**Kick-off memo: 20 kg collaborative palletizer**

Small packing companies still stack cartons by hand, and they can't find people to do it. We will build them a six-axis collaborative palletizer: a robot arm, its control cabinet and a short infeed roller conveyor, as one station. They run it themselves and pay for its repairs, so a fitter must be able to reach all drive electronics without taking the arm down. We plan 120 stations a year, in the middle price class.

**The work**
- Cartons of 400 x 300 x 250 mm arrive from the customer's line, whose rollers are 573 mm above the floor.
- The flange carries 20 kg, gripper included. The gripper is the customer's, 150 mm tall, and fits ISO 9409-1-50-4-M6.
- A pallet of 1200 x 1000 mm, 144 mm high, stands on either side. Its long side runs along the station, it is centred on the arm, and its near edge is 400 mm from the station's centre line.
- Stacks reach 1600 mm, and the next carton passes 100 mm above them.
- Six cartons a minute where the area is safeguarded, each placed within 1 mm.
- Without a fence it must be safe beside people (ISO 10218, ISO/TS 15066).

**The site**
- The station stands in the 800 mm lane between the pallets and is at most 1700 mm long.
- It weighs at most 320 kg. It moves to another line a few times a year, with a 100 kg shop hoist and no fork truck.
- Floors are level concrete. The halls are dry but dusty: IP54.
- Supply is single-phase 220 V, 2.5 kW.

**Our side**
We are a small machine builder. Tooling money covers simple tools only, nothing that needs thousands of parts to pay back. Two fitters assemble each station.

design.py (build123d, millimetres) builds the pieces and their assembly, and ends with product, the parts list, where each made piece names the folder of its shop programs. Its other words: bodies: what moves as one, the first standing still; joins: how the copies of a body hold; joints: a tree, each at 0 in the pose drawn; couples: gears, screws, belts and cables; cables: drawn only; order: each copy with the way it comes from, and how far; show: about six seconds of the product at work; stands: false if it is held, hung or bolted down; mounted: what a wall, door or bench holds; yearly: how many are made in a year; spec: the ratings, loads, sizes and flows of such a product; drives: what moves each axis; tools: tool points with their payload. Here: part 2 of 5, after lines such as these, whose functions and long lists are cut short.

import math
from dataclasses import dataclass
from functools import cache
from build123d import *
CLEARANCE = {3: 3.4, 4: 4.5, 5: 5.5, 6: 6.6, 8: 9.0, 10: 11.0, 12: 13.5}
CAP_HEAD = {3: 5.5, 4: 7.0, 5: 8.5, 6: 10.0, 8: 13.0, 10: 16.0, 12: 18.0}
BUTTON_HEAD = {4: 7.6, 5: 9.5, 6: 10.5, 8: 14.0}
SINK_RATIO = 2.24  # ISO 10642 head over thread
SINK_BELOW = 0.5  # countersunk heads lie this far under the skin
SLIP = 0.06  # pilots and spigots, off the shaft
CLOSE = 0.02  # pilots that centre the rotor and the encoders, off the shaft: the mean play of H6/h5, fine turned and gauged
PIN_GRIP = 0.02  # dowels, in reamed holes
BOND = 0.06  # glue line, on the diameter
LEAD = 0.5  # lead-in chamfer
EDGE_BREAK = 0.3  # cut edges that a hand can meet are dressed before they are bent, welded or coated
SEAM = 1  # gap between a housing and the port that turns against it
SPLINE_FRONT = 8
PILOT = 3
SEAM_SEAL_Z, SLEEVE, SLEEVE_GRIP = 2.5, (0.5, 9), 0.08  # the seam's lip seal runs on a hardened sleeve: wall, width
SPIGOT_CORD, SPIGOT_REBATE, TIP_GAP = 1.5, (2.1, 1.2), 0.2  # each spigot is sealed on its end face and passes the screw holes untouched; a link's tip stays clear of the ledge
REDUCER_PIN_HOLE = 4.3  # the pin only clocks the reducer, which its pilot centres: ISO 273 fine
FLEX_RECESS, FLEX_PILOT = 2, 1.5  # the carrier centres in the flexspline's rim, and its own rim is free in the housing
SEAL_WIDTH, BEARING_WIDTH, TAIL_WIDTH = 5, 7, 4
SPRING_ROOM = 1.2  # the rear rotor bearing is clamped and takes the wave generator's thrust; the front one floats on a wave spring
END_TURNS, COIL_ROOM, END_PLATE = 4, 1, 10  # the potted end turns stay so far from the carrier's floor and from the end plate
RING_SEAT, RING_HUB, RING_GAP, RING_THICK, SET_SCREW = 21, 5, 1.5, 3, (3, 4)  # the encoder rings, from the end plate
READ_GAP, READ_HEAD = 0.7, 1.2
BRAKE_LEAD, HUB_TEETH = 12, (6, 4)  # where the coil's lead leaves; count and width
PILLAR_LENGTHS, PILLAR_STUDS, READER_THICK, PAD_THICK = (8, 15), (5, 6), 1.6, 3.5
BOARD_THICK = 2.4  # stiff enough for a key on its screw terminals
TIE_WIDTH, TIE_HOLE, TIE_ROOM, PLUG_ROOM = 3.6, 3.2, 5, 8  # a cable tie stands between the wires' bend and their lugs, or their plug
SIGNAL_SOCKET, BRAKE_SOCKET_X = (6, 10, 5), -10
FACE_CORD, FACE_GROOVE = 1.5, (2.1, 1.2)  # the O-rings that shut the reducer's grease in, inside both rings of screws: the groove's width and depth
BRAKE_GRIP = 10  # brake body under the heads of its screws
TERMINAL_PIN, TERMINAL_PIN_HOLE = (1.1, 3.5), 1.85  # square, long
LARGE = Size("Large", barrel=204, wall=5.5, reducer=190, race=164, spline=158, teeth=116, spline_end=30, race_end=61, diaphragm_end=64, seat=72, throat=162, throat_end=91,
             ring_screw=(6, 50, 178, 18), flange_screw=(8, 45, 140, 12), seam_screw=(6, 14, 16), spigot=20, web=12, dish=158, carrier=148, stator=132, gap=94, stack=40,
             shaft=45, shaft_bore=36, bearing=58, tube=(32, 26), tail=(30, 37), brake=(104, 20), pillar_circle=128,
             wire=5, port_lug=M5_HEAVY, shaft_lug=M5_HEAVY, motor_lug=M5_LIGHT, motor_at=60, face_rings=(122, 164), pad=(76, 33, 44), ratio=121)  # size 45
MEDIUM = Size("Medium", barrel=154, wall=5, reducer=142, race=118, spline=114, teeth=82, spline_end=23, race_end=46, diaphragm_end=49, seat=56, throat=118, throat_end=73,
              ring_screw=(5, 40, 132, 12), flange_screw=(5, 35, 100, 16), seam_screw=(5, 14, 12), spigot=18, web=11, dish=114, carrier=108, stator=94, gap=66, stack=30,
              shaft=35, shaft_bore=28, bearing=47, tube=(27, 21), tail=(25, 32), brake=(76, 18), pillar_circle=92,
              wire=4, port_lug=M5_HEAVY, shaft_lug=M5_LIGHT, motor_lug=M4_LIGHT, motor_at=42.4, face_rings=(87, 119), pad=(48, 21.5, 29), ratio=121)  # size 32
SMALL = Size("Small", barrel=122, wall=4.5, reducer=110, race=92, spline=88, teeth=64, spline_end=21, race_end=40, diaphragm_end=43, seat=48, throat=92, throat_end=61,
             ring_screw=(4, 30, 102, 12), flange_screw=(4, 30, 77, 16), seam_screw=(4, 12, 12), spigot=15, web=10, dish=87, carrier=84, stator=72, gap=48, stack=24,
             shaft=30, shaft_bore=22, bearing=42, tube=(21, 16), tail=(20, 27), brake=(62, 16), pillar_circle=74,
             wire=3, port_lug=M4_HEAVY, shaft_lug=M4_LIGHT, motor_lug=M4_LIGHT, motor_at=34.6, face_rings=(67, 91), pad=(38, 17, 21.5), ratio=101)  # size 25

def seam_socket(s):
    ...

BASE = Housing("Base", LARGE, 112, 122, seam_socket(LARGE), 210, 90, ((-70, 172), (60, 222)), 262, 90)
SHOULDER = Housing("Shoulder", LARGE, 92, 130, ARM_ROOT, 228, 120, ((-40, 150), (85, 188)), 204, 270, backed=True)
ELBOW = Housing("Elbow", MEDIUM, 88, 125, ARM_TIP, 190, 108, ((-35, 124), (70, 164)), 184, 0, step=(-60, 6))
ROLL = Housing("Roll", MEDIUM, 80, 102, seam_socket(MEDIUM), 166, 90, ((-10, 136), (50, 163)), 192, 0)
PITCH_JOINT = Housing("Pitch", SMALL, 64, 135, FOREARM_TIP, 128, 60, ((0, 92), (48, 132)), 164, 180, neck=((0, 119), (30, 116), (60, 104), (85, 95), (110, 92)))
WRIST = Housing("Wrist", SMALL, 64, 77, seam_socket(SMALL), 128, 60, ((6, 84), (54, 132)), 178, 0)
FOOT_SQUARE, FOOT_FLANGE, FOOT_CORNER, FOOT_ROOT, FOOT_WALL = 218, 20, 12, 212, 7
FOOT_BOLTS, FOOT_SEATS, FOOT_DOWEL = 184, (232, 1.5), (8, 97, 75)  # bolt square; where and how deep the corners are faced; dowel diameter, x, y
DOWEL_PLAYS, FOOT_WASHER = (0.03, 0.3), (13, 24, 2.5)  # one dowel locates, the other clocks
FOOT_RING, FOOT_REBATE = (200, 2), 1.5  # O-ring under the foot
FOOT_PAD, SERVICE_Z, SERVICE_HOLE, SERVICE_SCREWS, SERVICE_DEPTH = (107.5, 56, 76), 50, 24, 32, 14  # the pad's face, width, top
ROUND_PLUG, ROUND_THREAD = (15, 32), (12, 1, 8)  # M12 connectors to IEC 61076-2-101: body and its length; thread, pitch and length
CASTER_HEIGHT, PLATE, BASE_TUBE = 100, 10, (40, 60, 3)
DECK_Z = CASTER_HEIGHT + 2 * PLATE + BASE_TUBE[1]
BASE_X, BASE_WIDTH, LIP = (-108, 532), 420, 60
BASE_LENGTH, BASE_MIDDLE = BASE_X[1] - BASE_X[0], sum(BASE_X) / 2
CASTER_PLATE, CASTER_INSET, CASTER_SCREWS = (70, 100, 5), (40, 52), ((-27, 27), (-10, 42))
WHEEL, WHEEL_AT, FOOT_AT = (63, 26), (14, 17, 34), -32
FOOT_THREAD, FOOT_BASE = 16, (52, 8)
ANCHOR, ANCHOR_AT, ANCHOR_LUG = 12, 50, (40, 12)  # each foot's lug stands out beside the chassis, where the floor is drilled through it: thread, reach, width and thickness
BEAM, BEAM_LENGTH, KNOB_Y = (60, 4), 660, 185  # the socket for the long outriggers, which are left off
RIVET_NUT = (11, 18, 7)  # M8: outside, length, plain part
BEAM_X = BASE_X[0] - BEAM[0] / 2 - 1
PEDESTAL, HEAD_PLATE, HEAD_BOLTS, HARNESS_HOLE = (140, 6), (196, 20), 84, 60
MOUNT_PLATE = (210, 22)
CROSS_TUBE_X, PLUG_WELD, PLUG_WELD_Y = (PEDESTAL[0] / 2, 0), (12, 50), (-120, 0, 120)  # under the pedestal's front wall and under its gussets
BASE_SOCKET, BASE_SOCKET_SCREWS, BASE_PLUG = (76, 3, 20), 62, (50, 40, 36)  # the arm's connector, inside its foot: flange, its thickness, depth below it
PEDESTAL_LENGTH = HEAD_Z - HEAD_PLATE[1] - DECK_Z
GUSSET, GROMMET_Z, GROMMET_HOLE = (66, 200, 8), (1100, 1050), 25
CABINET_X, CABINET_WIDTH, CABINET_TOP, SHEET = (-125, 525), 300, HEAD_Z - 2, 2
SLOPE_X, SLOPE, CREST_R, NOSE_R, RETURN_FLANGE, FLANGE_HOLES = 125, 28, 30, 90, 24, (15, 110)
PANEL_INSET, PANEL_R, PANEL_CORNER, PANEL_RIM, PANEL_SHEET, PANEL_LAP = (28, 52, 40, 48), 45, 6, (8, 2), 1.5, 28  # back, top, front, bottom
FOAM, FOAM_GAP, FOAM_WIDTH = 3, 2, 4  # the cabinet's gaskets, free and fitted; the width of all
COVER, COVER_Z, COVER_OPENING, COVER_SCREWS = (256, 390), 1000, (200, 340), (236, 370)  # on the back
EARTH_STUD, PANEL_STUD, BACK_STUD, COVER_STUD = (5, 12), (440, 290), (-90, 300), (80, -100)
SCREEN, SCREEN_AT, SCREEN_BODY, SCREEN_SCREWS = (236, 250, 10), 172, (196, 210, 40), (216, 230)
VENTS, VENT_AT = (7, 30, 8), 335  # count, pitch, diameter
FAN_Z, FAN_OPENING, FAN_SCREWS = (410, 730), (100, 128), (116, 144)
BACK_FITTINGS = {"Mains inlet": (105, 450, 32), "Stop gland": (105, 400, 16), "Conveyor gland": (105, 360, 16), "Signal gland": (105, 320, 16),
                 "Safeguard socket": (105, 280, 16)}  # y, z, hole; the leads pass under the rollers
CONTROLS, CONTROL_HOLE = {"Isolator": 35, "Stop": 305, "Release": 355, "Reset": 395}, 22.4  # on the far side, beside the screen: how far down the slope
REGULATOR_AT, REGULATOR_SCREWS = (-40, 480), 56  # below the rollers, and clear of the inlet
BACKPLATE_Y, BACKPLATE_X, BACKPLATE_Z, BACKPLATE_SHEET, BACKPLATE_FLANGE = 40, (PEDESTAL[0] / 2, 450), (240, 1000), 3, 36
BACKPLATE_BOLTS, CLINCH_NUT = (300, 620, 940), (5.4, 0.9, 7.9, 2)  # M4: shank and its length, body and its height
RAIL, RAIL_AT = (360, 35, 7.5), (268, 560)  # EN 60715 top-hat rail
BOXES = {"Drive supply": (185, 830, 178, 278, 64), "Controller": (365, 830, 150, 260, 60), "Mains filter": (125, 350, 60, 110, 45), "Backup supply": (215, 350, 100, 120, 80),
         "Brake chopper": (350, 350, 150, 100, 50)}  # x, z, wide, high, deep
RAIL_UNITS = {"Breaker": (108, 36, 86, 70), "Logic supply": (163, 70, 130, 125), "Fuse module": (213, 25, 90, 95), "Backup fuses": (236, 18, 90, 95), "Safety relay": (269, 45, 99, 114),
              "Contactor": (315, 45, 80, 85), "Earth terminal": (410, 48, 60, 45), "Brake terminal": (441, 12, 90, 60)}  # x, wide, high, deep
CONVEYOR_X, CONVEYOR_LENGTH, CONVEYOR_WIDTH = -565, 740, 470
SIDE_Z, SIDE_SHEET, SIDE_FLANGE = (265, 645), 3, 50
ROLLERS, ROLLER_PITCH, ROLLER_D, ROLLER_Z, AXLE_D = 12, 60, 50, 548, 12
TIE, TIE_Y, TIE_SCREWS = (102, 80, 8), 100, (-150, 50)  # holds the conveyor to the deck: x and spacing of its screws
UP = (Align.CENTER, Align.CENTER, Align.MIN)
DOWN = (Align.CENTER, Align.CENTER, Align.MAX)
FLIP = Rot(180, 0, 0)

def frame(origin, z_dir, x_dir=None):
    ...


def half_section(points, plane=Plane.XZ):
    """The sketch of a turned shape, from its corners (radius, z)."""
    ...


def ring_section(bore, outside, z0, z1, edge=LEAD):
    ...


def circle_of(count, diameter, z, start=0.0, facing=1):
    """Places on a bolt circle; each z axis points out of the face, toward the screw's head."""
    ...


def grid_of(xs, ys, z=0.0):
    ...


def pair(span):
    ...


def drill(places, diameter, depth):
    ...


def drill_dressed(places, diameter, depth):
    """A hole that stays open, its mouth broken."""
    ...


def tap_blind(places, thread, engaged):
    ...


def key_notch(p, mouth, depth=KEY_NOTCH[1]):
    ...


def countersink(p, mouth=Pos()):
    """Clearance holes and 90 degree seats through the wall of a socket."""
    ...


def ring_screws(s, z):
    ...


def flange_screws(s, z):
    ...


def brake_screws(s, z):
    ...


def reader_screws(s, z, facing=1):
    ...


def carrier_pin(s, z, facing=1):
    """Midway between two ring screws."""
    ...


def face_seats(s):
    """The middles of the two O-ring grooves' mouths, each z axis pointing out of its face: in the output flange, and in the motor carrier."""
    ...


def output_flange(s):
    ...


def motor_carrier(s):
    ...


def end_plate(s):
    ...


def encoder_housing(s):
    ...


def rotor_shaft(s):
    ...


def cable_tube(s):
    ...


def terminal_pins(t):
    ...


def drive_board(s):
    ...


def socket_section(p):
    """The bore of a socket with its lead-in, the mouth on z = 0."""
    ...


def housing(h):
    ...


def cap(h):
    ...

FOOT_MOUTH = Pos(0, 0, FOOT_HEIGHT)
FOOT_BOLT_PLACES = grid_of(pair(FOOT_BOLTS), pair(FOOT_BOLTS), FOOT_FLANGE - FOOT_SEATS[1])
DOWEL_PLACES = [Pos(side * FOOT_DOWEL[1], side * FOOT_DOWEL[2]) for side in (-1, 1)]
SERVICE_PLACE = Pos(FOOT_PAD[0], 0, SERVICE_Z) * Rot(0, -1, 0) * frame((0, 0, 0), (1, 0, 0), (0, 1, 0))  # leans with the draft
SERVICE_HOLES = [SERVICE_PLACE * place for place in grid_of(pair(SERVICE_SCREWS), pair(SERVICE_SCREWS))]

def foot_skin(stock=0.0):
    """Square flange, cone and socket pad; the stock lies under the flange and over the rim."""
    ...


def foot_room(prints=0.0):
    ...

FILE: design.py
def make_arm_foot():
    with BuildPart() as foot:
        add(foot_skin())
        revolve(foot_room(), Axis.Z, mode=Mode.SUBTRACT)
        revolve(FOOT_MOUTH * socket_section(seam_socket(LARGE)), Axis.Z, mode=Mode.SUBTRACT)
        countersink(seam_socket(LARGE), FOOT_MOUTH)
        key_notch(seam_socket(LARGE), FOOT_MOUTH)
        revolve(ring_section(FOOT_SEATS[0], 2 * FOOT_SQUARE, FOOT_FLANGE - FOOT_SEATS[1], FOOT_FLANGE + 2, 0.2), Axis.Z, mode=Mode.SUBTRACT)
        outline = [edge for edge in foot.edges().filter_by(Plane.XY) if max(map(abs, edge.center())) > (FOOT_SQUARE - FOOT_CORNER) / 2]
        seats = [edge for edge in outline if abs(edge.center().Z - FOOT_FLANGE + FOOT_SEATS[1]) < 0.01]
        chamfer([*seats, *foot.faces().sort_by(Axis.Z)[0].outer_wire().edges()], EDGE_BREAK)  # the turned edges are filed: the flange's outline, and the step to the seats
        steps = foot.edges().filter_by(GeomType.CIRCLE).filter_by_position(Axis.Z, FOOT_FLANGE - 0.01, FOOT_FLANGE + 0.01)
        chamfer([edge for edge in steps if abs(edge.radius - FOOT_SEATS[0] / 2) < 0.01], EDGE_BREAK)
        drill(FOOT_BOLT_PLACES, CLEARANCE[12], FOOT_FLANGE)
        drill([FLIP], FOOT_RING[0] + 2 * FOOT_RING[1], FOOT_REBATE)
        for place, play in zip(DOWEL_PLACES, DOWEL_PLAYS):
            drill([place * FLIP], FOOT_DOWEL[0] + play, FOOT_FLANGE)
        drill([SERVICE_PLACE], SERVICE_HOLE, 14)
        drill(SERVICE_HOLES, 3, 15)
    return foot.part


# ================================================================ joint module, bought units
def raced(bore, race, outside, z0, z1, outer, start=None):
    """One ring of a rolling bearing; the rolling elements are drawn as a ridge on the inner ring."""
    middle, ridge = (z0 + z1) / 2, min(1.5, (outside - race) / 5)
    r = race / 2 + (0.03 if outer else -0.03)
    groove = [(r, middle - ridge), (r + ridge, middle), (r, middle + ridge)]
    rim = (outside if outer else bore) / 2
    return half_section([(rim, start or z0, LEAD), (r, start or z0), *groove, (r, z1), (rim, z1, LEAD)])


def output_bearing_outer(s):
    with BuildPart() as ring:
        revolve(raced(s.teeth + 3, s.race, s.reducer - SLIP, s.spline_end, s.race_end, True, s.spline_end + PILOT), Axis.Z)
        drill(ring_screws(s, s.spline_end), CLEARANCE[s.ring_screw[0]], s.race_end)
        drill(carrier_pin(s, s.race_end), REDUCER_PIN_HOLE, 6)
    return ring.part


def flange_thread(s):
    return s.flange_screw[1] - (s.spline_end - s.dish_floor) + 3


def output_bearing_inner(s):
    with BuildPart() as ring:
        revolve(raced(s.teeth + 3, s.race, s.reducer - SLIP, s.spline_end, s.race_end, False), Axis.Z)
        with Locations((0, 0, s.race_end)):
            Cylinder(s.reducer / 2, 2, mode=Mode.SUBTRACT)  # clear of the diaphragm
        drill(flange_screws(s, s.spline_end), s.flange_screw[0], flange_thread(s) + 1)
    return ring.part


def circular_spline(s):
    with BuildPart() as spline:
        revolve(ring_section(s.teeth, s.spline - CLOSE, SPLINE_FRONT, s.spline_end), Axis.Z)
        drill(flange_screws(s, SPLINE_FRONT), CLEARANCE[s.flange_screw[0]], s.spline_end)
    return spline.part


def flexspline(s):
    bore, front, recess, rim, back = s.teeth / 2 - 1.6, SPLINE_FRONT + PILOT + 1, s.flex_recess / 2, s.reducer / 2 - 0.2, s.diaphragm_end - FLEX_RECESS
    with BuildPart() as hat:
        revolve(half_section([(bore, front), (s.teeth / 2 - 0.1, front), (s.teeth / 2 - 0.1, s.spline_end), (bore + 1, s.spline_end + 2), (bore + 1, s.race_end - 0.7), (recess + 1, s.race_end - 0.7),
                              (recess + 1, s.race_end), (rim, s.race_end), (rim, s.diaphragm_end), (recess, s.diaphragm_end), (recess, back), (bore, back)]), Axis.Z)
        drill(ring_screws(s, s.race_end), CLEARANCE[s.ring_screw[0]], 5)
        drill(carrier_pin(s, s.diaphragm_end), REDUCER_PIN_HOLE, 5)
    return hat.part


def plain_ring(bore, outside, z0, z1, edge=LEAD):
    with BuildPart() as ring:
        revolve(ring_section(bore, outside, z0, z1, edge), Axis.Z)
    return ring.part


def wave_generator(s):
    return plain_ring(s.shaft - 2, s.teeth - 3.3, SPLINE_FRONT + PILOT + 1, s.spline_end - 1, 0.3)


def stator(s):
    bore, outside, coil = s.gap / 2, (s.stator - BOND) / 2, s.stator / 2 - 3
    with BuildPart() as wound:
        revolve(half_section([(bore, s.stack_start), (bore + 1.5, s.stack_start), (bore + 1.5, s.stack_start - END_TURNS, 1.5), (coil, s.stack_start - END_TURNS, 1.5), (coil, s.stack_start), (outside, s.stack_start, LEAD),
                              (outside, s.stack_end), (coil, s.stack_end), (coil, s.stack_end + END_TURNS, 1.5), (bore + 1.5, s.stack_end + END_TURNS, 1.5), (bore + 1.5, s.stack_end), (bore, s.stack_end)]), Axis.Z)
    return wound.part


def rotor(s):
    return plain_ring(s.shaft + 3 + BOND, s.gap - 1.4, s.stack_start, s.stack_end, 0.3)


def rotor_bearing(s, outer):
    with BuildPart() as ring:
        revolve(raced(s.shaft, (s.shaft + s.bearing) / 2, s.bearing, 0, BEARING_WIDTH, outer), Axis.Z)
    return ring.part


def bearing_places(s):
    return [Pos(0, 0, s.seat - BEARING_WIDTH), Pos(0, 0, s.rear_bearing)]


def tail_bearing(s, outer):
    with BuildPart() as ring:
        revolve(raced(s.tail[0], sum(s.tail) / 2, s.tail[1], s.tail_bearing, s.tube_end, outer), Axis.Z)
    return ring.part


def cable_liner(s):
    """Stands out of both ends of the cable tube, so that the wires touch no metal."""
    return plain_ring(s.tube[1] - 2, s.tube[1] - BOND, s.dish_floor - 2, s.tube_end + 2, 0.3)


def wave_spring(s):
    return plain_ring(s.seal + 0.5, s.bearing - 1, s.seat - BEARING_WIDTH - SPRING_ROOM, s.seat - BEARING_WIDTH, 0.2)


def lip_seal(shaft, outside, z):
    with BuildPart() as seal:
        revolve(half_section([(outside / 2 + 0.05, z, LEAD), (outside / 2 + 0.05, z + SEAL_WIDTH, LEAD), (shaft / 2 + 1, z + SEAL_WIDTH), (shaft / 2 - 0.1, z + 3), (shaft / 2 - 0.1, z + 2.4), (shaft / 2 + 1.5, z)]), Axis.Z)
    return seal.part


def motor_seal(s):
    return lip_seal(s.shaft, s.seal, s.seat - 14)


def nose_seal(s):
    return lip_seal(s.shaft - 3, s.seal - 3, SPLINE_FRONT - SEAL_WIDTH)


def o_ring(outside, cord):
    with BuildPart() as ring:
        Torus((outside - cord) / 2, cord / 2)
    return ring.part


def seam_ring(s):
    return lip_seal(s.land, s.reducer, SEAM_SEAL_Z)


def wear_sleeve(s):
    return plain_ring(s.land - 2 * SLEEVE[0], s.land, -SEAM / 2, SLEEVE[1] - SEAM / 2, 0.15)


def spigot_ring_size(bore):
    """Outside and cord; the ring hugs the root of its rebate."""
    return round(bore - 2 * SPIGOT_REBATE[0] + 2 * SPIGOT_CORD, 1), SPIGOT_CORD


def spigot_ring(bore):
    return o_ring(*spigot_ring_size(bore))


def face_ring(s, k):
    return o_ring(s.face_rings[k] + 2 * FACE_CORD, FACE_CORD)


def face_ring_place(s, k):
    return face_seats(s)[k] * Pos(0, 0, -FACE_GROOVE[1] / 2)


def brake_body(s):
    z, outside, room, bore = s.plate_end, s.brake[0] / 2, s.brake[0] / 2 - 9.5, s.seal / 2
    with BuildPart() as body:
        revolve(half_section([(bore, z), (outside, z, LEAD), (outside, z + s.brake[1], LEAD), (bore, z + s.brake[1]), (bore, z + 6.1), (room, z + 6.1), (room, z + 2.9), (bore, z + 2.9)]), Axis.Z)
        drill(brake_screws(s, z + s.brake[1]), CLEARANCE[3], s.brake[1])
        drill(brake_screws(s, z + s.brake[1]), 6.2, s.brake[1] - BRAKE_GRIP)
    return body.part


def hub_teeth(s, play):  # the spline is drawn with six teeth
    with Locations(*circle_of(HUB_TEETH[0], s.shaft + 4, s.plate_end + 2)):
        Box(2 + play, HUB_TEETH[1] + play, 12 if play else 5, align=UP, mode=Mode.SUBTRACT if play else Mode.ADD)


def brake_hub(s):
    """Pressed against the rear bearing; the disc slides on its spline and finds its own place."""
    with BuildPart() as hub:
        revolve(ring_section(s.shaft - 2, s.shaft + 4, s.plate_end, s.plate_end + 14, 0.3), Axis.Z)
        hub_teeth(s, 0.1)
    return hub.part


def brake_disc(s):
    with BuildPart() as disc:
        revolve(ring_section(s.shaft + 4.1, s.brake[0] - 20, s.plate_end + 3, s.plate_end + 6, 0.2), Axis.Z)
        hub_teeth(s, 0)
    return disc.part


def ring_set_screws(s):
    """The heads of the motor ring's and the output ring's set screws."""
    return [frame((-bore / 2 + CLOSE / 2 - SET_SCREW[1], 0, z + RING_HUB / 2), (-1, 0, 0)) for bore, z in ((s.shaft - 3, s.ring_seat), (s.tail[0], s.track))]


def motor_ring(s):
    bore, z = s.shaft / 2 - 1.5, s.ring_seat
    with BuildPart() as ring:
        revolve(half_section([(bore, z, 0.2), (bore + 14, z), (bore + 14, s.track), (bore + 8, s.track), (bore + 8, z + RING_HUB), (bore, z + RING_HUB)]), Axis.Z)
        drill([ring_set_screws(s)[0] * Pos(0, 0, 10)], SET_SCREW[0], 15)
    return ring.part


def output_ring(s):
    bore, hub, rim, z = s.tail[0] / 2, s.ring_hub / 2, s.shaft / 2 + 5, s.track - RING_THICK
    with BuildPart() as ring:
        revolve(half_section([(bore, z, 0.2), (rim, z, 0.2), (rim, s.track, 0.2), (hub, s.track), (hub, s.track + RING_HUB, 0.2), (bore, s.track + RING_HUB, 0.2)]), Axis.Z)
        drill(ring_set_screws(s)[1:], SET_SCREW[0], SET_SCREW[1] + 1)
    return ring.part


def encoder_reader(s):
    """Two opposite heads read the output ring, so that its runout cancels; a third reads the motor's."""
    with BuildPart() as reader:
        with BuildSketch(Plane.XY.offset(s.reader)):
            Circle((s.reader_d - SLIP) / 2)
            Circle(s.ring_hub / 2 + 1, mode=Mode.SUBTRACT)
        extrude(amount=READER_THICK)
        drill(reader_screws(s, s.reader + READER_THICK), 3.2, READER_THICK)
        with Locations(*grid_of((0,), (*pair(s.shaft + 6), -s.shaft / 2 - 9.5), s.reader)):
            Box(8, 4, READ_HEAD, align=DOWN)
        with Locations((3 - s.reader_d / 2, 0, s.reader)):
            Box(4, 10, 3, align=DOWN)
    return reader.part


def thermal_pad(s):
    """Drawn at its free thickness."""
    wide, y0, y1 = s.pad
    with BuildPart() as pad:
        with Locations((0, (y0 + y1) / 2, s.bell_back)):
            Box(wide, y1 - y0, PAD_THICK, align=UP)
    return pad.part


def cable_tie(across, wire, middle):
    """Round wires that lie so wide and so high over the board, on a split arrowhead that snaps through it."""
    wide, high, stem = across + 1.2, wire + 1.2, TIE_HOLE / 2 - 0.05
    with BuildPart() as tie:
        Box(TIE_WIDTH, wide + 2, middle + high / 2 + 1, align=UP)
        with Locations((0, 0, middle)):
            Box(TIE_WIDTH, wide, high, mode=Mode.SUBTRACT)
        revolve(half_section([(0, 0), (stem, 0), (stem, -BOARD_THICK), (stem + 0.4, -BOARD_THICK), (stem - 0.4, -BOARD_THICK - 2.4), (0, -BOARD_THICK - 2.4)]), Axis.Z)
        Box(TIE_HOLE + 2, TIE_HOLE / 2, BOARD_THICK + 3, align=DOWN, mode=Mode.SUBTRACT)
    return tie.part


def power_tie(s):
    lug = s.port_lug
    return cable_tie(lug.terminal.pitch + lug.wire, lug.wire, lug.terminal.high + lug.axis)


def pillar(length, stud):
    """Hexagon spacer M3, male at the foot and female at the top."""
    with BuildPart() as spacer:
        with BuildSketch():
            RegularPolygon(2.75, 6, major_radius=False)
        extrude(amount=length)
        Cylinder(1.5, stud, align=DOWN)
        drill([Pos(0, 0, length)], 3, min(7.5, length - 2))
    return spacer.part


def mated_plug(along, across, high):  # socket and plug are drawn as one
    """A keyed, latching board socket with its plug in it; the wires leave at x = 0 toward +x."""
    with BuildPart() as plug:
        Box(along, across, high, align=(Align.MAX, Align.CENTER, Align.MIN))
        chamfer(plug.edges().filter_by(Axis.X).group_by(Axis.Z)[-1].sort_by(Axis.Y)[0], high / 4)
    return plug.part


def screw_terminal(t):
    side, long = TERMINAL_PIN
    with BuildPart() as block:
        Box(t.side, t.side, t.high, align=UP)
        with Locations(*terminal_pins(t)):
            Box(side, side, long, align=DOWN)
        drill([Pos(0, 0, t.high)], t.thread, t.high)
    return block.part


def ring_lug(lug):
    """The barrel is drawn as crimped, full of its strands; the wire leaves toward +x."""
    bore, long = lug.barrel
    with BuildPart() as eye:
        with BuildSketch():
            Circle(lug.ring / 2)
            Rectangle(lug.length - long + 1, bore, align=(Align.MIN, Align.CENTER))
            Circle(lug.terminal.hole / 2, mode=Mode.SUBTRACT)
        extrude(amount=lug.sheet)
        with BuildSketch(Plane.YZ.offset(lug.length - long)):
            with Locations((0, lug.axis)):
                Circle(lug.axis - 0.2)
        extrude(amount=long)
    return eye.part


def port_terminals(s, z):
    """+48 V and 0 V toward the cable way. Here and below, each place's x runs along its wire."""
    return grid_of((s.lane - s.bend - TIE_ROOM - s.port_lug.length,), pair(s.port_lug.terminal.pitch), z)


def shaft_terminals(s, z):
    """+48 V and 0 V toward the hollow shaft."""
    return grid_of((-s.bend - TIE_ROOM - s.shaft_lug.length,), pair(-s.shaft_lug.terminal.pitch), z)


def motor_terminals(s, z):
    return [Pos(side * s.motor_lug.terminal.pitch, s.motor_at, z) * Rot(0, 0, 90) for side in (-1, 0, 1)]


def terminals(s, z):
    return [(lug.terminal, place) for lug, places in ((s.port_lug, port_terminals), (s.shaft_lug, shaft_terminals), (s.motor_lug, motor_terminals)) for place in places(s, z)]


def bus_sockets(s, z):
    """One faces the cable way, beside the terminals, and one the hollow shaft."""
    return [Pos(s.lane - s.bend - PLUG_ROOM, -s.port_lug.terminal.pitch - 5, z), Pos(s.wire, -s.bend - PLUG_ROOM, z) * Rot(0, 0, 90)]


def tie_places(s, z):
    return grid_of((s.lane - s.bend - TIE_ROOM / 2, -s.bend - TIE_ROOM / 2), (0,), z)


def bus_tie_places(s, z):
    return [socket * Pos(PLUG_ROOM - TIE_ROOM / 2, 0) for socket in bus_sockets(s, z)]


def signal_sockets(s, z):
    """For the encoder reader, and for the brake and the winding's thermistor."""
    return [Rot(0, 0, 180) * Pos(s.board_d / 2 - 1, 0, z), Pos(BRAKE_SOCKET_X, -s.mouth, z) * Rot(0, 0, 270)]


# ================================================================ fasteners
def screw(thread, length, head):
    """Shank to -z from the bearing face; head: its half section outward from the shank."""
    tip, top = min(0.6, 0.12 * thread), max(z for _, z, *_ in head)
    with BuildPart() as fastener:
        revolve(half_section([(0, -length), (thread / 2, -length, tip), *head, (0, top)]), Axis.Z)
        with BuildSketch(Plane.XY.offset(top)):
            RegularPolygon(0.33 * thread, 6, major_radius=False)
        extrude(amount=-0.42 * thread, mode=Mode.SUBTRACT)
    return fastener.part


@cache
def cap_screw(thread, length):
    return screw(thread, length, [(thread / 2, 0), (CAP_HEAD[thread] / 2, 0), (CAP_HEAD[thread] / 2, thread, thread / 10)])


@cache
def sunk_screw(thread, length):
    r = SINK_RATIO * thread / 2
    return screw(thread, length, [(thread / 2, thread / 2 - r), (r, 0)])


@cache
def button_screw(thread, length):
    r = BUTTON_HEAD[thread] / 2
    return screw(thread, length, [(thread / 2, 0), (r, 0), (r, 0.08 * thread), (0.8 * r, 0.35 * thread), (0.45 * r, 0.55 * thread)])


def terminal_screw(t):
    """With its captive spring washer, which is drawn flat."""
    r, head = t.thread / 2, CAP_HEAD[t.thread] / 2
    return screw(t.thread, t.high + 1, [(r, 0), (2 * r, 0), (2 * r, 1), (head, 1), (head, 1 + t.thread, t.thread / 10)])


def washer(bore, outside, thick):
    return plain_ring(bore, outside, 0, thick, 0.1)


@cache
def dowel(diameter, length):
    with BuildPart() as pin:
        Cylinder(diameter / 2, length, align=UP)
        chamfer(pin.edges().filter_by(GeomType.CIRCLE), diameter / 10)
    return pin.part


@cache
def set_screw(thread, length):
    return screw(thread, length, [(thread / 2, 0, 0.3)])


def make_tool_socket():
    with BuildPart() as socket:
        revolve(half_section([(0, -8), (4, -8, LEAD), (4, 0), (6, 0), (6, 3), (4, 3), (4, 7), (3, 7), (3, 3), (0, 3)]), Axis.Z)
    return socket.part


SERVICE_REAR = Pos(0, 0, -SERVICE_DEPTH) * FLIP


def round_plug():
    (body, long), (thread, _, engaged) = ROUND_PLUG, ROUND_THREAD
    with BuildPart() as plug:
        revolve(half_section([(0, -engaged), (thread / 2, -engaged, LEAD), (thread / 2, 0), (body / 2, 0), (body / 2, 12), (body / 2 - 1, 12), (body / 2 - 1, long, 2), (0, long)]), Axis.Z)
    return plug.part


def make_service_socket():
    with BuildPart() as socket:
        with BuildSketch():
            RectangleRounded(42, 42, 4)
        extrude(amount=3)
        Cylinder(SERVICE_HOLE / 2 - 0.3, SERVICE_DEPTH, align=DOWN)
        drill([SERVICE_REAR], ROUND_THREAD[0], ROUND_THREAD[2] + 2)
        with BuildSketch(Plane.XY.offset(3)):
            RectangleRounded(22, 38, 4)
        extrude(amount=11)
        with BuildSketch(Plane.XY.offset(14)):
            RectangleRounded(14, 32, 2)
        extrude(amount=-8, mode=Mode.SUBTRACT)
        drill(grid_of(pair(SERVICE_SCREWS), pair(SERVICE_SCREWS), 3), CLEARANCE[3], 3)
    return socket.part


# ================================================================ the arm's pieces by name
def make_large_output_flange():
    return output_flange(LARGE)


def make_medium_output_flange():
    return output_flange(MEDIUM)


def make_small_output_flange():
    return output_flange(SMALL)


def make_large_motor_carrier():
    return motor_carrier(LARGE)


def make_medium_motor_carrier():
    return motor_carrier(MEDIUM)


def make_small_motor_carrier():
    return motor_carrier(SMALL)


def make_large_end_plate():
    return end_plate(LARGE)


def make_medium_end_plate():
    return end_plate(MEDIUM)


def make_small_end_plate():
    return end_plate(SMALL)


def make_large_encoder_housing():
    return encoder_housing(LARGE)


def make_medium_encoder_housing():
    return encoder_housing(MEDIUM)


def make_small_encoder_housing():
    return encoder_housing(SMALL)


def make_large_rotor_shaft():
    return rotor_shaft(LARGE)


def make_medium_rotor_shaft():
    return rotor_shaft(MEDIUM)


def make_small_rotor_shaft():
    return rotor_shaft(SMALL)


def make_large_cable_tube():
    return cable_tube(LARGE)


def make_medium_cable_tube():
    return cable_tube(MEDIUM)


def make_small_cable_tube():
    return cable_tube(SMALL)


def make_large_drive_board():
    return drive_board(LARGE)


def make_medium_drive_board():
    return drive_board(MEDIUM)


def make_small_drive_board():
    return drive_board(SMALL)


def make_base_housing():
    return housing(BASE)


def make_shoulder_housing():
    return housing(SHOULDER)


def make_elbow_housing():
    return housing(ELBOW)


def make_roll_housing():
    return housing(ROLL)


def make_pitch_housing():
    return housing(PITCH_JOINT)


def make_wrist_housing():
    return housing(WRIST)


def make_base_cap():
    return cap(BASE)


def make_shoulder_cap():
    return cap(SHOULDER)


def make_elbow_cap():
    return cap(ELBOW)


def make_roll_cap():
    return cap(ROLL)


def make_pitch_cap():
    return cap(PITCH_JOINT)


def make_wrist_cap():
    return cap(WRIST)


# ================================================================ base, pedestal and cabinet
def rounded_outline(corners, plane=Plane.XY):
    """A sketch from its corners (u, v) or (u, v, radius)."""
    with BuildSketch() as sketch:
        with BuildLine():
            Polyline(*[c[:2] for c in corners], close=True)
        make_face()
        for u, v, r in (c for c in corners if len(c) == 3):
            fillet(sketch.vertices().sort_by_distance((u, v, 0))[0], r)
    return plane * sketch.sketch


def folded(path, sheet, plane):
    """The section of a folded sheet: path is one face, with the inside radius at each bend; the metal lies to its left."""
    ways = [(Vector(*b[:2]) - Vector(*a[:2])).normalized() for a, b in zip(path, path[1:])]
    lefts = [Vector(-w.Y, w.X) for w in ways]
    face, other = [], []
    for corner, before, after in zip(path, [lefts[0], *lefts], [*lefts, lefts[-1]]):
        across = Vector(*corner[:2]) + (before + after) * (sheet / (1 + before.dot(after)))
        turns_left = before.cross(after).Z > 0
        face.append((*corner[:2], *(r + sheet * turns_left for r in corner[2:])))
        other.append((across.X, across.Y, *(r + sheet * (not turns_left) for r in corner[2:])))
    return rounded_outline(face + other[::-1], plane)


def cut_edges(blank):
    """The edges of a flat blank's two faces."""
    levels = blank.edges().group_by(Axis.Z)
    return levels[0] + levels[-1]


def folded_cut_edges(blank, sheet):
    """The edges of a folded blank where a face of the sheet ends on a cut face."""
    cut = [face for face in blank.faces() if any(abs(edge.length - sheet) < 0.01 for edge in face.edges())]
    return [edge for face in cut for edge in face.edges() if abs(edge.length - sheet) > 0.01]


def box_tube(section, length, mitred=False):
    """Hollow section along z from 0."""
    w, h, wall = section
    with BuildPart() as tube:
        with BuildSketch():
            RectangleRounded(w, h, 2 * wall)
            RectangleRounded(w - 2 * wall, h - 2 * wall, wall, mode=Mode.SUBTRACT)
        extrude(amount=length)
        if mitred:
            extrude(half_section([(-w / 2, 0), (w / 2, w), (w / 2, length - w), (-w / 2, length)]), h, both=True, mode=Mode.INTERSECT)
    return tube.part


def tube_vent(length):
    return frame((BASE_TUBE[0] / 2, 0, length / 2 + 30), (1, 0, 0))


def base_tube(length, mitred):
    with BuildPart() as tube:
        add(box_tube(BASE_TUBE, length, mitred))
        drill([tube_vent(length)], 4, BASE_TUBE[2])  # vent for welding
    return tube.part


def make_base_side_tube():
    return base_tube(BASE_LENGTH, True)


def make_base_end_tube():
    return base_tube(BASE_WIDTH, True)


def make_base_cross_tube():  # under the pedestal
    return base_tube(BASE_WIDTH - 2 * BASE_TUBE[0], False)


CASTER_PLACES = [Pos(x, side * (BASE_WIDTH / 2 - CASTER_INSET[1])) * Rot(0, 0, 90 + 90 * side) for side in (-1, 1) for x in (BASE_X[0] + CASTER_INSET[0], BASE_X[1] - CASTER_INSET[0])]
CASTER_HOLES = [caster * hole for caster in CASTER_PLACES for hole in grid_of(*CASTER_SCREWS)]
FLOOR_VENTS = grid_of((BASE_X[0] + 65, sum(CROSS_TUBE_X) / 2, BASE_MIDDLE), (0,))
CABINET_HOLES = grid_of((CABINET_X[0] + FLANGE_HOLES[0], CABINET_X[1] - FLANGE_HOLES[0]), pair(2 * FLANGE_HOLES[1]))
KNOB_HOLES = grid_of((BEAM_X,), pair(2 * KNOB_Y))
EARTH_HOLE = Pos(170, -90)

TIE_HOLES = grid_of(TIE_SCREWS[:1], [TIE_Y + y for y in pair(TIE_SCREWS[1])])


def on_top(places, thickness):
    return [Pos(0, 0, thickness) * place for place in places]


def make_floor_plate():
    with BuildPart() as plate:
        with Locations((BASE_MIDDLE, 0)):
            Box(BASE_LENGTH, BASE_WIDTH, PLATE, align=UP)
        fillet(plate.edges().filter_by(Axis.Z), 2 * EDGE_BREAK)
        drill(on_top(FLOOR_VENTS, PLATE), 12, PLATE)
        with BuildSketch():  # the cross tubes are plug welded through these slots
            with Locations(*grid_of(CROSS_TUBE_X, PLUG_WELD_Y)):
                SlotOverall(*PLUG_WELD[::-1], rotation=90)
        extrude(amount=PLATE, mode=Mode.SUBTRACT)
        chamfer(cut_edges(plate), EDGE_BREAK)
        drill(on_top(CASTER_HOLES, PLATE), 6, PLATE)
    return plate.part


def make_deck():
    with BuildPart() as deck:
        with BuildSketch():
            with Locations((BASE_MIDDLE - LIP / 2, 0)):
                RectangleRounded(BASE_LENGTH + LIP, BASE_WIDTH, 3)
        extrude(amount=PLATE)
        chamfer(cut_edges(deck), EDGE_BREAK)
        drill(on_top([*CABINET_HOLES, EARTH_HOLE], PLATE), 6, PLATE)
        drill(on_top(TIE_HOLES, PLATE), 8, PLATE)
        drill(on_top(KNOB_HOLES, PLATE), CLEARANCE[8], PLATE)
    return deck.part


BEAM_HOLES = [frame((0, BEAM[0] / 2, BEAM_LENGTH / 2 + y), (0, 1, 0)) for y in pair(2 * KNOB_Y)]


def make_outrigger_beam():
    with BuildPart() as beam:
        add(box_tube((BEAM[0], *BEAM), BEAM_LENGTH))
        drill(BEAM_HOLES, RIVET_NUT[0], BEAM[1])
    return beam.part


BACKPLATE_BOLT_Y = BACKPLATE_Y - BACKPLATE_FLANGE + 13
PEDESTAL_TAPS = [frame((PEDESTAL[0] / 2, BACKPLATE_BOLT_Y, z - DECK_Z), (1, 0, 0)) for z in BACKPLATE_BOLTS]
PEDESTAL_WAYS = [frame((PEDESTAL[0] / 2, 0, z - DECK_Z), (1, 0, 0)) for z in GROMMET_Z]


def make_pedestal():
    with BuildPart() as post:
        add(box_tube((PEDESTAL[0], *PEDESTAL), PEDESTAL_LENGTH))
        drill(PEDESTAL_TAPS, 6, PEDESTAL[1])
        drill(PEDESTAL_WAYS, GROMMET_HOLE, PEDESTAL[1])
    return post.part


def gusset(wide, high, sheet, land):
    with BuildPart() as web:
        extrude(rounded_outline([(land, 0), (wide, 0), (wide, land), (land, high), (0, high), (0, land)]), sheet, dir=(0, 0, 1))
    return web.part


def make_pedestal_gusset():
    return gusset(*GUSSET, 10)


HEAD_HOLES = circle_of(4, 2 * HEAD_BOLTS, 0)
HEAD_SINK = SINK_RATIO * 12 + 2 * SINK_BELOW


def make_head_plate():
    with BuildPart() as plate:
        with BuildSketch():
            RectangleRounded(HEAD_PLATE[0], HEAD_PLATE[0], 10)
            Circle(HARNESS_HOLE / 2, mode=Mode.SUBTRACT)
        extrude(amount=HEAD_PLATE[1])
        drill(on_top(HEAD_HOLES, HEAD_PLATE[1]), 12, HEAD_PLATE[1])
    return plate.part


MOUNT_TAPS = grid_of(pair(FOOT_BOLTS), pair(FOOT_BOLTS), MOUNT_PLATE[1])
BASE_SOCKET_HOLES = grid_of(pair(BASE_SOCKET_SCREWS), pair(BASE_SOCKET_SCREWS))


def make_mounting_plate():
    side, thick = MOUNT_PLATE
    with BuildPart() as plate:
        with BuildSketch():
            RectangleRounded(side, side, 4)
            Circle(HARNESS_HOLE / 2, mode=Mode.SUBTRACT)
        extrude(amount=thick)
        drill(MOUNT_TAPS, 12, thick)
        tap_blind(on_top(BASE_SOCKET_HOLES, thick), 4, 7)
        drill(on_top(HEAD_HOLES, thick), CLEARANCE[12], thick)
        with Locations(*on_top(HEAD_HOLES, thick)):
            Cone(1, HEAD_SINK / 2, HEAD_SINK / 2 - 1, align=DOWN, mode=Mode.SUBTRACT)
        drill(on_top(DOWEL_PLACES, thick), FOOT_DOWEL[0] - PIN_GRIP, thick)
    return plate.part


def cabinet_corners(back, top, front, bottom):
    """Bottom back, top back, crest, nose and bottom front of the cabinet's side, each edge set in so far."""
    crest, nose, z = SLOPE_X - top * math.tan(math.radians(SLOPE / 2)), CABINET_X[1] - front, CABINET_TOP - top
    return [(CABINET_X[0] + back, DECK_Z + bottom), (CABINET_X[0] + back, z), (crest, z), (nose, z - (nose - crest) * math.tan(math.radians(SLOPE))), (nose, DECK_Z + bottom)]


def panel_corners(inset=0.0):
    small = PANEL_CORNER - inset if inset < PANEL_CORNER else PANEL_CORNER
    radii = (small, small, small, max(PANEL_R - inset, small), small)
    return [(*corner, r) for corner, r in zip(cabinet_corners(*(edge + inset for edge in PANEL_INSET)), radii)]


def panel_screws():
    """Two each along the back, top and bottom, one on the slope and one at the front, midway on the lap."""
    (x0, z0), (_, z1), crest, nose, (x1, _) = (c[:2] for c in panel_corners(PANEL_LAP / 2))
    on_slope = (nose[0] - 60, nose[1] + 60 * math.tan(math.radians(SLOPE)))
    return [Pos(*p) for p in ((x0, z0 + 90), (x0, z1 - 90), (x0 + 60, z1), (crest[0] - 20, z1), on_slope, (x1, z0 + 400), (x1 - 60, z0), (x0 + 60, z0))]


def on_slope(along):
    """On the hood's outer face: x down the slope, z out of it."""
    return Pos(SLOPE_X, 0, CABINET_TOP) * Rot(0, SLOPE, 0) * Pos(along, 0, 0)


def on_front(z):
    return frame((CABINET_X[1], 0, z), (1, 0, 0), (0, 1, 0))


def on_back(y, z):
    return frame((CABINET_X[0], y, z), (-1, 0, 0), (0, -1, 0))


def on_far_side(along):
    """In the middle of the far side frame's strip under the slope, facing out."""
    return on_slope(along) * Pos(0, CABINET_WIDTH / 2, -PANEL_INSET[1] / 2) * Rot(-90, 0, 0)


_, _, CREST, NOSE, FRONT_FOOT = cabinet_corners(0, SHEET, SHEET, SHEET)
HOOD_PATH = [(CABINET_X[0], CREST[1]), (*CREST, CREST_R - SHEET), (*NOSE, NOSE_R - SHEET), (*FRONT_FOOT, SHEET), (CABINET_X[1] - RETURN_FLANGE, FRONT_FOOT[1])]
BACK_PATH = [(CABINET_X[0] + RETURN_FLANGE, DECK_Z + SHEET), (CABINET_X[0] + SHEET, DECK_Z + SHEET, SHEET), (CABINET_X[0] + SHEET, CREST[1])]
SCREEN_HOLES = [on_slope(SCREEN_AT) * hole for hole in grid_of(*map(pair, SCREEN_SCREWS))]
FAN_HOLES = [on_front(z) * hole for z in FAN_Z for hole in grid_of(*map(pair, FAN_SCREWS))]
REGULATOR_HOLES = [on_back(*REGULATOR_AT) * hole for hole in grid_of(pair(REGULATOR_SCREWS), (0,))]
FITTING_PLACES = {name: on_back(y, z) for name, (y, z, _) in BACK_FITTINGS.items()}
CONTROL_PLACES = {name: on_far_side(along) for name, along in CONTROLS.items()}
STANDOFF, COVER_STANDOFF = (7.1, 12), SHEET + FOAM_GAP
COVER_FRAME = on_back(0, COVER_Z)
COVER_HOLES = grid_of(pair(COVER_SCREWS[0]), (0, *pair(COVER_SCREWS[1])))


def make_hood():
    with BuildPart() as hood:
        extrude(folded(HOOD_PATH, SHEET, Plane.XZ), CABINET_WIDTH / 2 - SHEET, both=True)
        with BuildSketch(Plane.XY.offset(CABINET_TOP)):
            RectangleRounded(HEAD_PLATE[0] + 4, HEAD_PLATE[0] + 4, 10)
        with BuildSketch(Plane(on_slope(SCREEN_AT))):
            RectangleRounded(SCREEN_BODY[0] + 2, SCREEN_BODY[1] + 2, 2)
        for z in FAN_Z:
            with BuildSketch(Plane(on_front(z))):
                RectangleRounded(*FAN_OPENING, 3)
        extrude(amount=-SHEET, mode=Mode.SUBTRACT)
        front, back_edge = hood.faces().sort_by(Axis.X)[-1], hood.edges().group_by(Axis.X)[0].sort_by(Axis.Z)[-1]
        chamfer([back_edge, *front.inner_wires().edges()], EDGE_BREAK)  # the other cut edges are welded or covered
        drill_dressed([on_slope(VENT_AT) * Pos(0, (k - (VENTS[0] - 1) / 2) * VENTS[1]) for k in range(VENTS[0])], VENTS[2], SHEET)
        drill(SCREEN_HOLES + FAN_HOLES, CLEARANCE[4], SHEET)
        drill(on_top(CABINET_HOLES[2:], DECK_Z + SHEET), CLEARANCE[6], SHEET)
    return hood.part


def make_back_sheet():
    with BuildPart() as back:
        extrude(folded(BACK_PATH, SHEET, Plane.XZ), CABINET_WIDTH / 2 - SHEET, both=True)
        for name, (_, _, hole) in BACK_FITTINGS.items():
            drill([FITTING_PLACES[name]], hole + 0.4, SHEET)
        with BuildSketch(Plane(COVER_FRAME)):
            RectangleRounded(*COVER_OPENING, PANEL_CORNER)
        extrude(amount=-SHEET, mode=Mode.SUBTRACT)
        drill([COVER_FRAME * hole for hole in COVER_HOLES], STANDOFF[0], SHEET)
        drill([on_back(*BACK_STUD)], EARTH_STUD[0], SHEET)
        drill(REGULATOR_HOLES, CLEARANCE[4], SHEET)
        drill(on_top(CABINET_HOLES[:2], DECK_Z + SHEET), CLEARANCE[6], SHEET)
    return back.part


def make_back_cover():
    with BuildPart() as cover:
        with BuildSketch():
            RectangleRounded(*COVER, PANEL_CORNER)
        extrude(amount=PANEL_SHEET)
        chamfer(cut_edges(cover), EDGE_BREAK)
        drill(on_top(COVER_HOLES, PANEL_SHEET), CLEARANCE[4], PANEL_SHEET)
        drill([Pos(*COVER_STUD, PANEL_SHEET)], EARTH_STUD[0], PANEL_SHEET)
    return cover.part


def make_side_frame():
    a, b, crest, nose, e = cabinet_corners(0, 0, 0, 0)
    with BuildPart() as side:
        extrude(rounded_outline([a, b, (*crest, CREST_R), (*nose, NOSE_R), e]), SHEET, dir=(0, 0, 1))
        extrude(rounded_outline(panel_corners(PANEL_LAP)), SHEET, dir=(0, 0, 1), mode=Mode.SUBTRACT)
        chamfer(cut_edges(side), EDGE_BREAK)
        drill(on_top(panel_screws(), SHEET), STANDOFF[0], SHEET)
    return side.part


def make_far_side_frame():
    with BuildPart() as side:
        add(make_side_frame())
        drill([Pos(place.position.X, place.position.Z, SHEET) for place in CONTROL_PLACES.values()], CONTROL_HOLE, SHEET)
    return side.part


def make_side_panel():
    with BuildPart() as panel:
        extrude(rounded_outline(panel_corners()), PANEL_SHEET, dir=(0, 0, 1))
        chamfer(cut_edges(panel), EDGE_BREAK)
        drill(on_top(panel_screws(), PANEL_SHEET), CLEARANCE[5], PANEL_SHEET)
        drill([Pos(*PANEL_STUD, PANEL_SHEET)], EARTH_STUD[0], PANEL_SHEET)
    return panel.part


RIM_JOINT, RIM_GAP = sum(CABINET_X) / 2, 1


def make_panel_rim():
    with BuildPart() as rim:
        extrude(rounded_outline(panel_corners()), PANEL_RIM[0], dir=(0, 0, 1))
        extrude(rounded_outline(panel_corners(PANEL_RIM[1])), PANEL_RIM[0], dir=(0, 0, 1), mode=Mode.SUBTRACT)
        with Locations((RIM_JOINT, DECK_Z + PANEL_INSET[3])):
            Box(RIM_GAP, 10, 40, mode=Mode.SUBTRACT)
    return rim.part


BACKPLATE = Pos(0, BACKPLATE_Y, 0) * Plane.XZ.location
BACKPLATE_PATH = [(BACKPLATE_X[0] + BACKPLATE_SHEET, BACKPLATE_Y - BACKPLATE_FLANGE), (BACKPLATE_X[0] + BACKPLATE_SHEET, BACKPLATE_Y, BACKPLATE_SHEET),
                  (BACKPLATE_X[1] + BACKPLATE_SHEET, BACKPLATE_Y, BACKPLATE_SHEET), (BACKPLATE_X[1] + BACKPLATE_SHEET, BACKPLATE_Y + BACKPLATE_FLANGE)]
BACKPLATE_HOLES = [Pos(BACKPLATE_SHEET, 0, DECK_Z) * place for place in PEDESTAL_TAPS]
EAR = (18, 2)


def ear_holes(wide, high):
    return grid_of(pair(wide - 24), pair(high + EAR[0] + 2))


BOX_HOLES = [BACKPLATE * Pos(x, z) * hole for x, z, wide, high, _ in BOXES.values() for hole in ear_holes(wide, high)]
RAIL_HOLES = [BACKPLATE * Pos(*RAIL_AT) * hole for hole in grid_of(pair(RAIL[0] - 20), (0,))]


def make_backplate():
    with BuildPart() as plate:
        extrude(folded(BACKPLATE_PATH, BACKPLATE_SHEET, Plane.XY.offset(BACKPLATE_Z[0])), BACKPLATE_Z[1] - BACKPLATE_Z[0], dir=(0, 0, 1))
        drill(BACKPLATE_HOLES, CLEARANCE[6], BACKPLATE_SHEET)
        drill(BOX_HOLES + RAIL_HOLES, CLINCH_NUT[0], BACKPLATE_SHEET)
    return plate.part


# ---------------------------------------------------------------- bought parts of the cabinet
def foam_frame(wide, high, radius):
    """Sponge strip round an opening, drawn at its free thickness."""
    with BuildPart() as strip:
        with BuildSketch():
            RectangleRounded(wide + 2 * FOAM_WIDTH, high + 2 * FOAM_WIDTH, radius + FOAM_WIDTH)
            RectangleRounded(wide, high, radius, mode=Mode.SUBTRACT)
        extrude(amount=FOAM)
    return strip.part


def make_panel_gasket():
    with BuildPart() as strip:
        extrude(rounded_outline(panel_corners()), FOAM, dir=(0, 0, 1))
        extrude(rounded_outline(panel_corners(FOAM_WIDTH)), FOAM, dir=(0, 0, 1), mode=Mode.SUBTRACT)
    return strip.part


def make_vent_membrane():
    with BuildPart() as membrane:
        Box(3 * VENTS[2], VENTS[0] * VENTS[1], 0.3, align=DOWN)
    return membrane.part


def make_earth_stud():
    with BuildPart() as stud:
        revolve(half_section([(0, 0), (EARTH_STUD[0] / 2, 0), (EARTH_STUD[0] / 2, EARTH_STUD[1], 0.6), (0, EARTH_STUD[1])]), Axis.Z)
    return stud.part


def make_clinch_nut():
    shank, sunk, body, high = CLINCH_NUT
    with BuildPart() as nut:
        revolve(half_section([(2, -sunk), (shank / 2, -sunk), (shank / 2, 0), (body / 2, 0), (body / 2, high), (2, high)]), Axis.Z)
    return nut.part


def make_rivet_nut():  # its flush head and its upset collar are left off
    outside, length, plain = RIVET_NUT
    with BuildPart() as nut:
        revolve(half_section([(4.3, 0), (outside / 2, 0), (outside / 2, -length, LEAD), (4, -length), (4, -plain), (4.3, -plain)]), Axis.Z)
    return nut.part


def control_box(name):  # its insulated terminals are left off, and the wires end on its case
    _, _, wide, high, deep = BOXES[name]
    with BuildPart() as unit:
        Box(wide, high, deep, align=UP)
        chamfer(unit.edges().group_by(Axis.Z)[-1], 2)
        Box(wide, high + 2 * EAR[0], EAR[1], align=UP)
        drill(on_top(ear_holes(wide, high), EAR[1]), CLEARANCE[4], EAR[1])
    return unit.part


def make_din_rail():
    length, wide, high = RAIL
    half = [(13.5, 0), (13.5, high - 1), (wide / 2, high - 1), (wide / 2, high), (12.5, high), (12.5, 1)]
    with BuildPart() as rail:
        extrude(half_section(half + [(-u, v) for u, v in half[::-1]], Plane.YZ), length / 2, both=True)
        drill(grid_of(pair(length - 20), (0,), 1), CLEARANCE[4], 1)
    return rail.part


def rail_unit(name):
    _, wide, high, deep = RAIL_UNITS[name]
    with BuildPart() as unit:
        with Locations((0, 0, 3)):
            Box(wide, high, deep - 3, align=UP)
        chamfer(unit.edges().group_by(Axis.Z)[-1], 2)
        with Locations((0, 0, RAIL[2] - 1)):
            Box(wide, RAIL[1], 1, align=UP, mode=Mode.SUBTRACT)
            Box(wide, RAIL[1] - 3, 5, align=DOWN, mode=Mode.SUBTRACT)
    return unit.part


SCREEN_GLASS, GLASS_ROOM = (SCREEN[0] - 36, SCREEN[1] - 36, 2), 1.2


def make_screen():
    with BuildPart() as screen:
        with BuildSketch():
            RectangleRounded(*SCREEN[:2], 4)
        extrude(amount=SCREEN[2])
        chamfer(screen.edges().group_by(Axis.Z)[-1], 1.5)
        Box(*SCREEN_BODY, align=DOWN)
        with Locations((0, 0, SCREEN[2])):
            Box(SCREEN_GLASS[0] + 2 * GLASS_ROOM, SCREEN_GLASS[1] + 2 * GLASS_ROOM, SCREEN_GLASS[2], align=DOWN, mode=Mode.SUBTRACT)
        drill([hole * FLIP for hole in grid_of(*map(pair, SCREEN_SCREWS))], 4, 7.5)
    return screen.part


def make_screen_glass():
    with BuildPart() as glass:
        with Locations((0, 0, SCREEN[2])):
            Box(*SCREEN_GLASS, align=DOWN)
    return glass.part


def make_filter_fan():
    """Flange, sunk louvre and 120 mm fan, behind the sheet."""
    with BuildPart() as fan:
        Box(FAN_SCREWS[0] + 14, FAN_SCREWS[1] + 14, 20, align=DOWN)
        Box(120, 120, 58, align=DOWN)
        Box(*FAN_OPENING, 14, align=DOWN, mode=Mode.SUBTRACT)
        with Locations(*grid_of((0,), range(-48, 49, 8))):
            Box(FAN_OPENING[0] - 12, 5, 21, align=DOWN, mode=Mode.SUBTRACT)
        drill([Pos(0, 0, -20)], 114, 38)
        with Locations((0, 0, -20)):
            Cylinder(20, 34, align=DOWN)
        drill(grid_of(*map(pair, FAN_SCREWS)), 4, 11)
    return fan.part


def make_isolator_knob():
    with BuildPart() as knob:
        Cylinder(11, 16, align=DOWN)
        Box(48, 48, 8, align=UP)
        Cylinder(17, 14, align=UP)
        Box(9, 40, 28, align=UP)
    return knob.part


def make_isolator():
    """Screwed onto the barrel of its knob, against the sheet."""
    with BuildPart() as block:
        Cylinder(15, 10, align=DOWN)
        with Locations((0, 0, -10)):
            Box(46, 46, 32, align=DOWN)
        drill([Pos()], 22, 17)
    return block.part


def push_button(outside, high):
    """A panel button whose barrel takes its contact block."""
    with BuildPart() as button:
        revolve(half_section([(0, -16), (11, -16, LEAD), (11, 0), (15, 0), (15, 10), (9, 12), (9, high / 2), (outside / 2, high / 2), (outside / 2, high, high / 8), (0, high)]), Axis.Z)
    return button.part


def contact_block():
    """Screwed onto the barrel of its button, against the sheet."""
    with BuildPart() as block:
        Cylinder(15, 10, align=DOWN)
        with Locations((0, 0, -10)):
            Box(30, 30, 30, align=DOWN)
        drill([Pos()], 22, 17)
    return block.part


def make_base_socket():
    flange, thick, deep = BASE_SOCKET
    with BuildPart() as socket:
        with BuildSketch():
            RectangleRounded(flange, flange, 6)
        extrude(amount=thick)
        Box(BASE_PLUG[0] - 6, BASE_PLUG[1] - 6, thick + 12, align=UP)
        Cylinder(HARNESS_HOLE / 2 - 1, deep, align=DOWN)
        drill(on_top(BASE_SOCKET_HOLES, thick), CLEARANCE[4], thick)
    return socket.part


def make_base_plug():
    with BuildPart() as plug:
        with Locations((0, 0, BASE_SOCKET[1])):
            Box(*BASE_PLUG, align=UP)
            Box(BASE_PLUG[0] - 5.8, BASE_PLUG[1] - 5.8, 12.2, align=UP, mode=Mode.SUBTRACT)
        chamfer(plug.edges().group_by(Axis.Z)[-1], 2)
    return plug.part


def make_mains_inlet():
    with BuildPart() as inlet:
        revolve(half_section([(0, -26), (16, -26, 1), (16, 0), (21, 0), (21, 4), (17, 4), (17, 20), (14, 20), (14, 4), (0, 4)]), Axis.Z)
    return inlet.part


SAFEGUARD_MOUTH = Pos(0, 0, 13)


def make_safeguard_socket():
    mouth = SAFEGUARD_MOUTH.position.Z
    with BuildPart() as socket:
        revolve(half_section([(0, -8), (8, -8, LEAD), (8, 0), (10, 0), (10, 4), (7.5, 4), (7.5, mouth), (0, mouth)]), Axis.Z)
        drill([SAFEGUARD_MOUTH], ROUND_THREAD[0], ROUND_THREAD[2] + 2)
    return socket.part


def make_cable_gland():
    with BuildPart() as gland:
        revolve(half_section([(3.6, -8), (8, -8, LEAD), (8, 0), (10.5, 0), (10.5, 20), (7.6, 25), (3.6, 25)]), Axis.Z)
    return gland.part


def hex_nut(thread, across, high):
    with BuildPart() as nut:
        with BuildSketch():
            RegularPolygon(across / 2, 6, major_radius=False)
            Circle(thread / 2, mode=Mode.SUBTRACT)
        extrude(amount=high)
    return nut.part


def make_air_regulator():
    """Bracket, body with its two ports, knob and filter bowl; y is up."""
    with BuildPart() as regulator:
        Box(REGULATOR_SCREWS + 14, 30, 9, align=UP)
        Box(44, 44, 46, align=UP)
        with Locations(Pos(0, 0, 26) * Rot(-90, 0, 0)):
            Cylinder(14, 62, align=UP)
            Cylinder(17, 100, align=DOWN)
        with Locations(Pos(0, 0, 26) * Rot(0, 90, 0)):
            Cylinder(9, 72)
            Cylinder(5, 72, mode=Mode.SUBTRACT)
        drill([hole * FLIP for hole in grid_of(pair(REGULATOR_SCREWS), (0,))], 4, 7.5)
    return regulator.part


def make_grommet():
    r, wall = GROMMET_HOLE / 2, PEDESTAL[1]
    with BuildPart() as grommet:
        revolve(half_section([(r - 1.5, 2), (r + 3, 2, LEAD), (r + 3, 0), (r, 0), (r, -wall), (r + 0.6, -wall), (r - 0.5, -wall - 2), (r - 1.5, -wall - 2)]), Axis.Z)
    return grommet.part


def make_caster_fork():  # the swivel is drawn fixed
    """Top plate with swivel head, fork, axle and the boss for the levelling foot; z = 0 is the floor."""
    x, y, z = WHEEL_AT
    with BuildPart() as fork:
        with BuildSketch(Plane.XY.offset(CASTER_HEIGHT)):
            RectangleRounded(*CASTER_PLATE[:2], 6)
        extrude(amount=-CASTER_PLATE[2])
        with Locations((0, y, CASTER_HEIGHT)):
            Cylinder(21, 24, align=DOWN)
        with Locations((0, FOOT_AT, CASTER_HEIGHT)):
            Cylinder(13, 34, align=DOWN)
        cheek = [(-19, CASTER_HEIGHT - 20), (19, CASTER_HEIGHT - 20), (x + 11, z - 9, 8), (x - 9, z - 9, 8)]
        extrude(rounded_outline(cheek, Plane.XZ.offset(-y)), WHEEL[1] / 2 + 3.5, both=True)
        with Locations((x, y, z)):
            Box(90, WHEEL[1] + 1, WHEEL[0] + 14, mode=Mode.SUBTRACT)
            Cylinder(5, WHEEL[1] + 12, rotation=(90, 0, 0))
        drill(grid_of(*CASTER_SCREWS, CASTER_HEIGHT), CLEARANCE[6], CASTER_PLATE[2])
        drill([Pos(0, FOOT_AT, CASTER_HEIGHT)], FOOT_THREAD, 34)
    return fork.part


def make_caster_wheel():
    r, w = WHEEL[0] / 2, WHEEL[1] / 2
    with BuildPart() as wheel:
        revolve(half_section([(5.05, -w - 0.4), (10, -w - 0.4), (12, 3 - w), (r - 8, 3 - w), (r - 7, -w), (r, -w, 3), (r, w, 3), (r - 7, w), (r - 8, w - 3), (12, w - 3), (10, w + 0.4), (5.05, w + 0.4)]), Axis.Z)
    return wheel.part


ANCHOR_SEAT = Pos(0, -ANCHOR_AT, ANCHOR_LUG[1])


def make_levelling_foot():  # the spindle, which a captive collar holds in its base, is drawn as one with it
    rim, sole, spindle, top = FOOT_BASE[0] / 2, FOOT_BASE[1], FOOT_THREAD / 2, CASTER_HEIGHT - 10
    with BuildPart() as foot:
        revolve(half_section([(0, 0), (rim, 0), (rim, sole), (13, 17), (11, 17), (11, 26), (spindle, 26), (spindle, top, 1), (0, top)]), Axis.Z)
        with BuildSketch():
            with Locations((0, -ANCHOR_AT / 2)):
                SlotCenterToCenter(ANCHOR_AT, ANCHOR_LUG[0], rotation=90)
        extrude(amount=ANCHOR_LUG[1])
        drill([ANCHOR_SEAT], CLEARANCE[ANCHOR], ANCHOR_LUG[1])
    return foot.part


def make_floor_anchor():  # with its washer and nut as one, and only as far down as the floor
    r, (_, outside, thick) = ANCHOR / 2, FOOT_WASHER
    with BuildPart() as anchor:
        revolve(half_section([(0, -ANCHOR_LUG[1]), (r, -ANCHOR_LUG[1]), (r, 0), (outside / 2, 0), (outside / 2, thick), (r, thick), (r, 17, 1), (0, 17)]), Axis.Z)
        with BuildSketch(Plane.XY.offset(thick)):
            RegularPolygon(0.75 * ANCHOR, 6, major_radius=False)
        extrude(amount=0.9 * ANCHOR)
    return anchor.part


def make_star_knob():
    with BuildPart() as knob:
        revolve(half_section([(0, -30), (4, -30, 0.6), (4, 0), (7, 0), (7, 26), (11, 34), (17, 36), (17, 48, 2), (0, 48)]), Axis.Z)
        drill(circle_of(6, 40, 48), 12, 16)
    return knob.part


def tube_plug(section, head):
    w, h, wall = section
    with BuildPart() as plug:
        with BuildSketch():
            RectangleRounded(w, h, 2 * wall)
        extrude(amount=-head)
        with BuildSketch():
            RectangleRounded(w - 2 * wall + 0.06, h - 2 * wall + 0.06, wall)
            RectangleRounded(w - 2 * wall - 4, h - 2 * wall - 4, 1, mode=Mode.SUBTRACT)
        extrude(amount=14)
    return plug.part


# ================================================================ conveyor; x = 0 is its middle
ROLLER_X = [(k - (ROLLERS - 1) / 2) * ROLLER_PITCH for k in range(ROLLERS)]
SIDE_PATH = [(SIDE_FLANGE - CONVEYOR_WIDTH / 2, SIDE_Z[0] + SIDE_SHEET), (SIDE_SHEET - CONVEYOR_WIDTH / 2, SIDE_Z[0] + SIDE_SHEET, SIDE_SHEET), (SIDE_SHEET - CONVEYOR_WIDTH / 2, SIDE_Z[1])]
TURNED = Rot(0, 0, 180)


def on_side(x, z):
    """On the outer face of the near side plate."""
    return Pos(x, -CONVEYOR_WIDTH / 2, z) * Plane.XZ.location
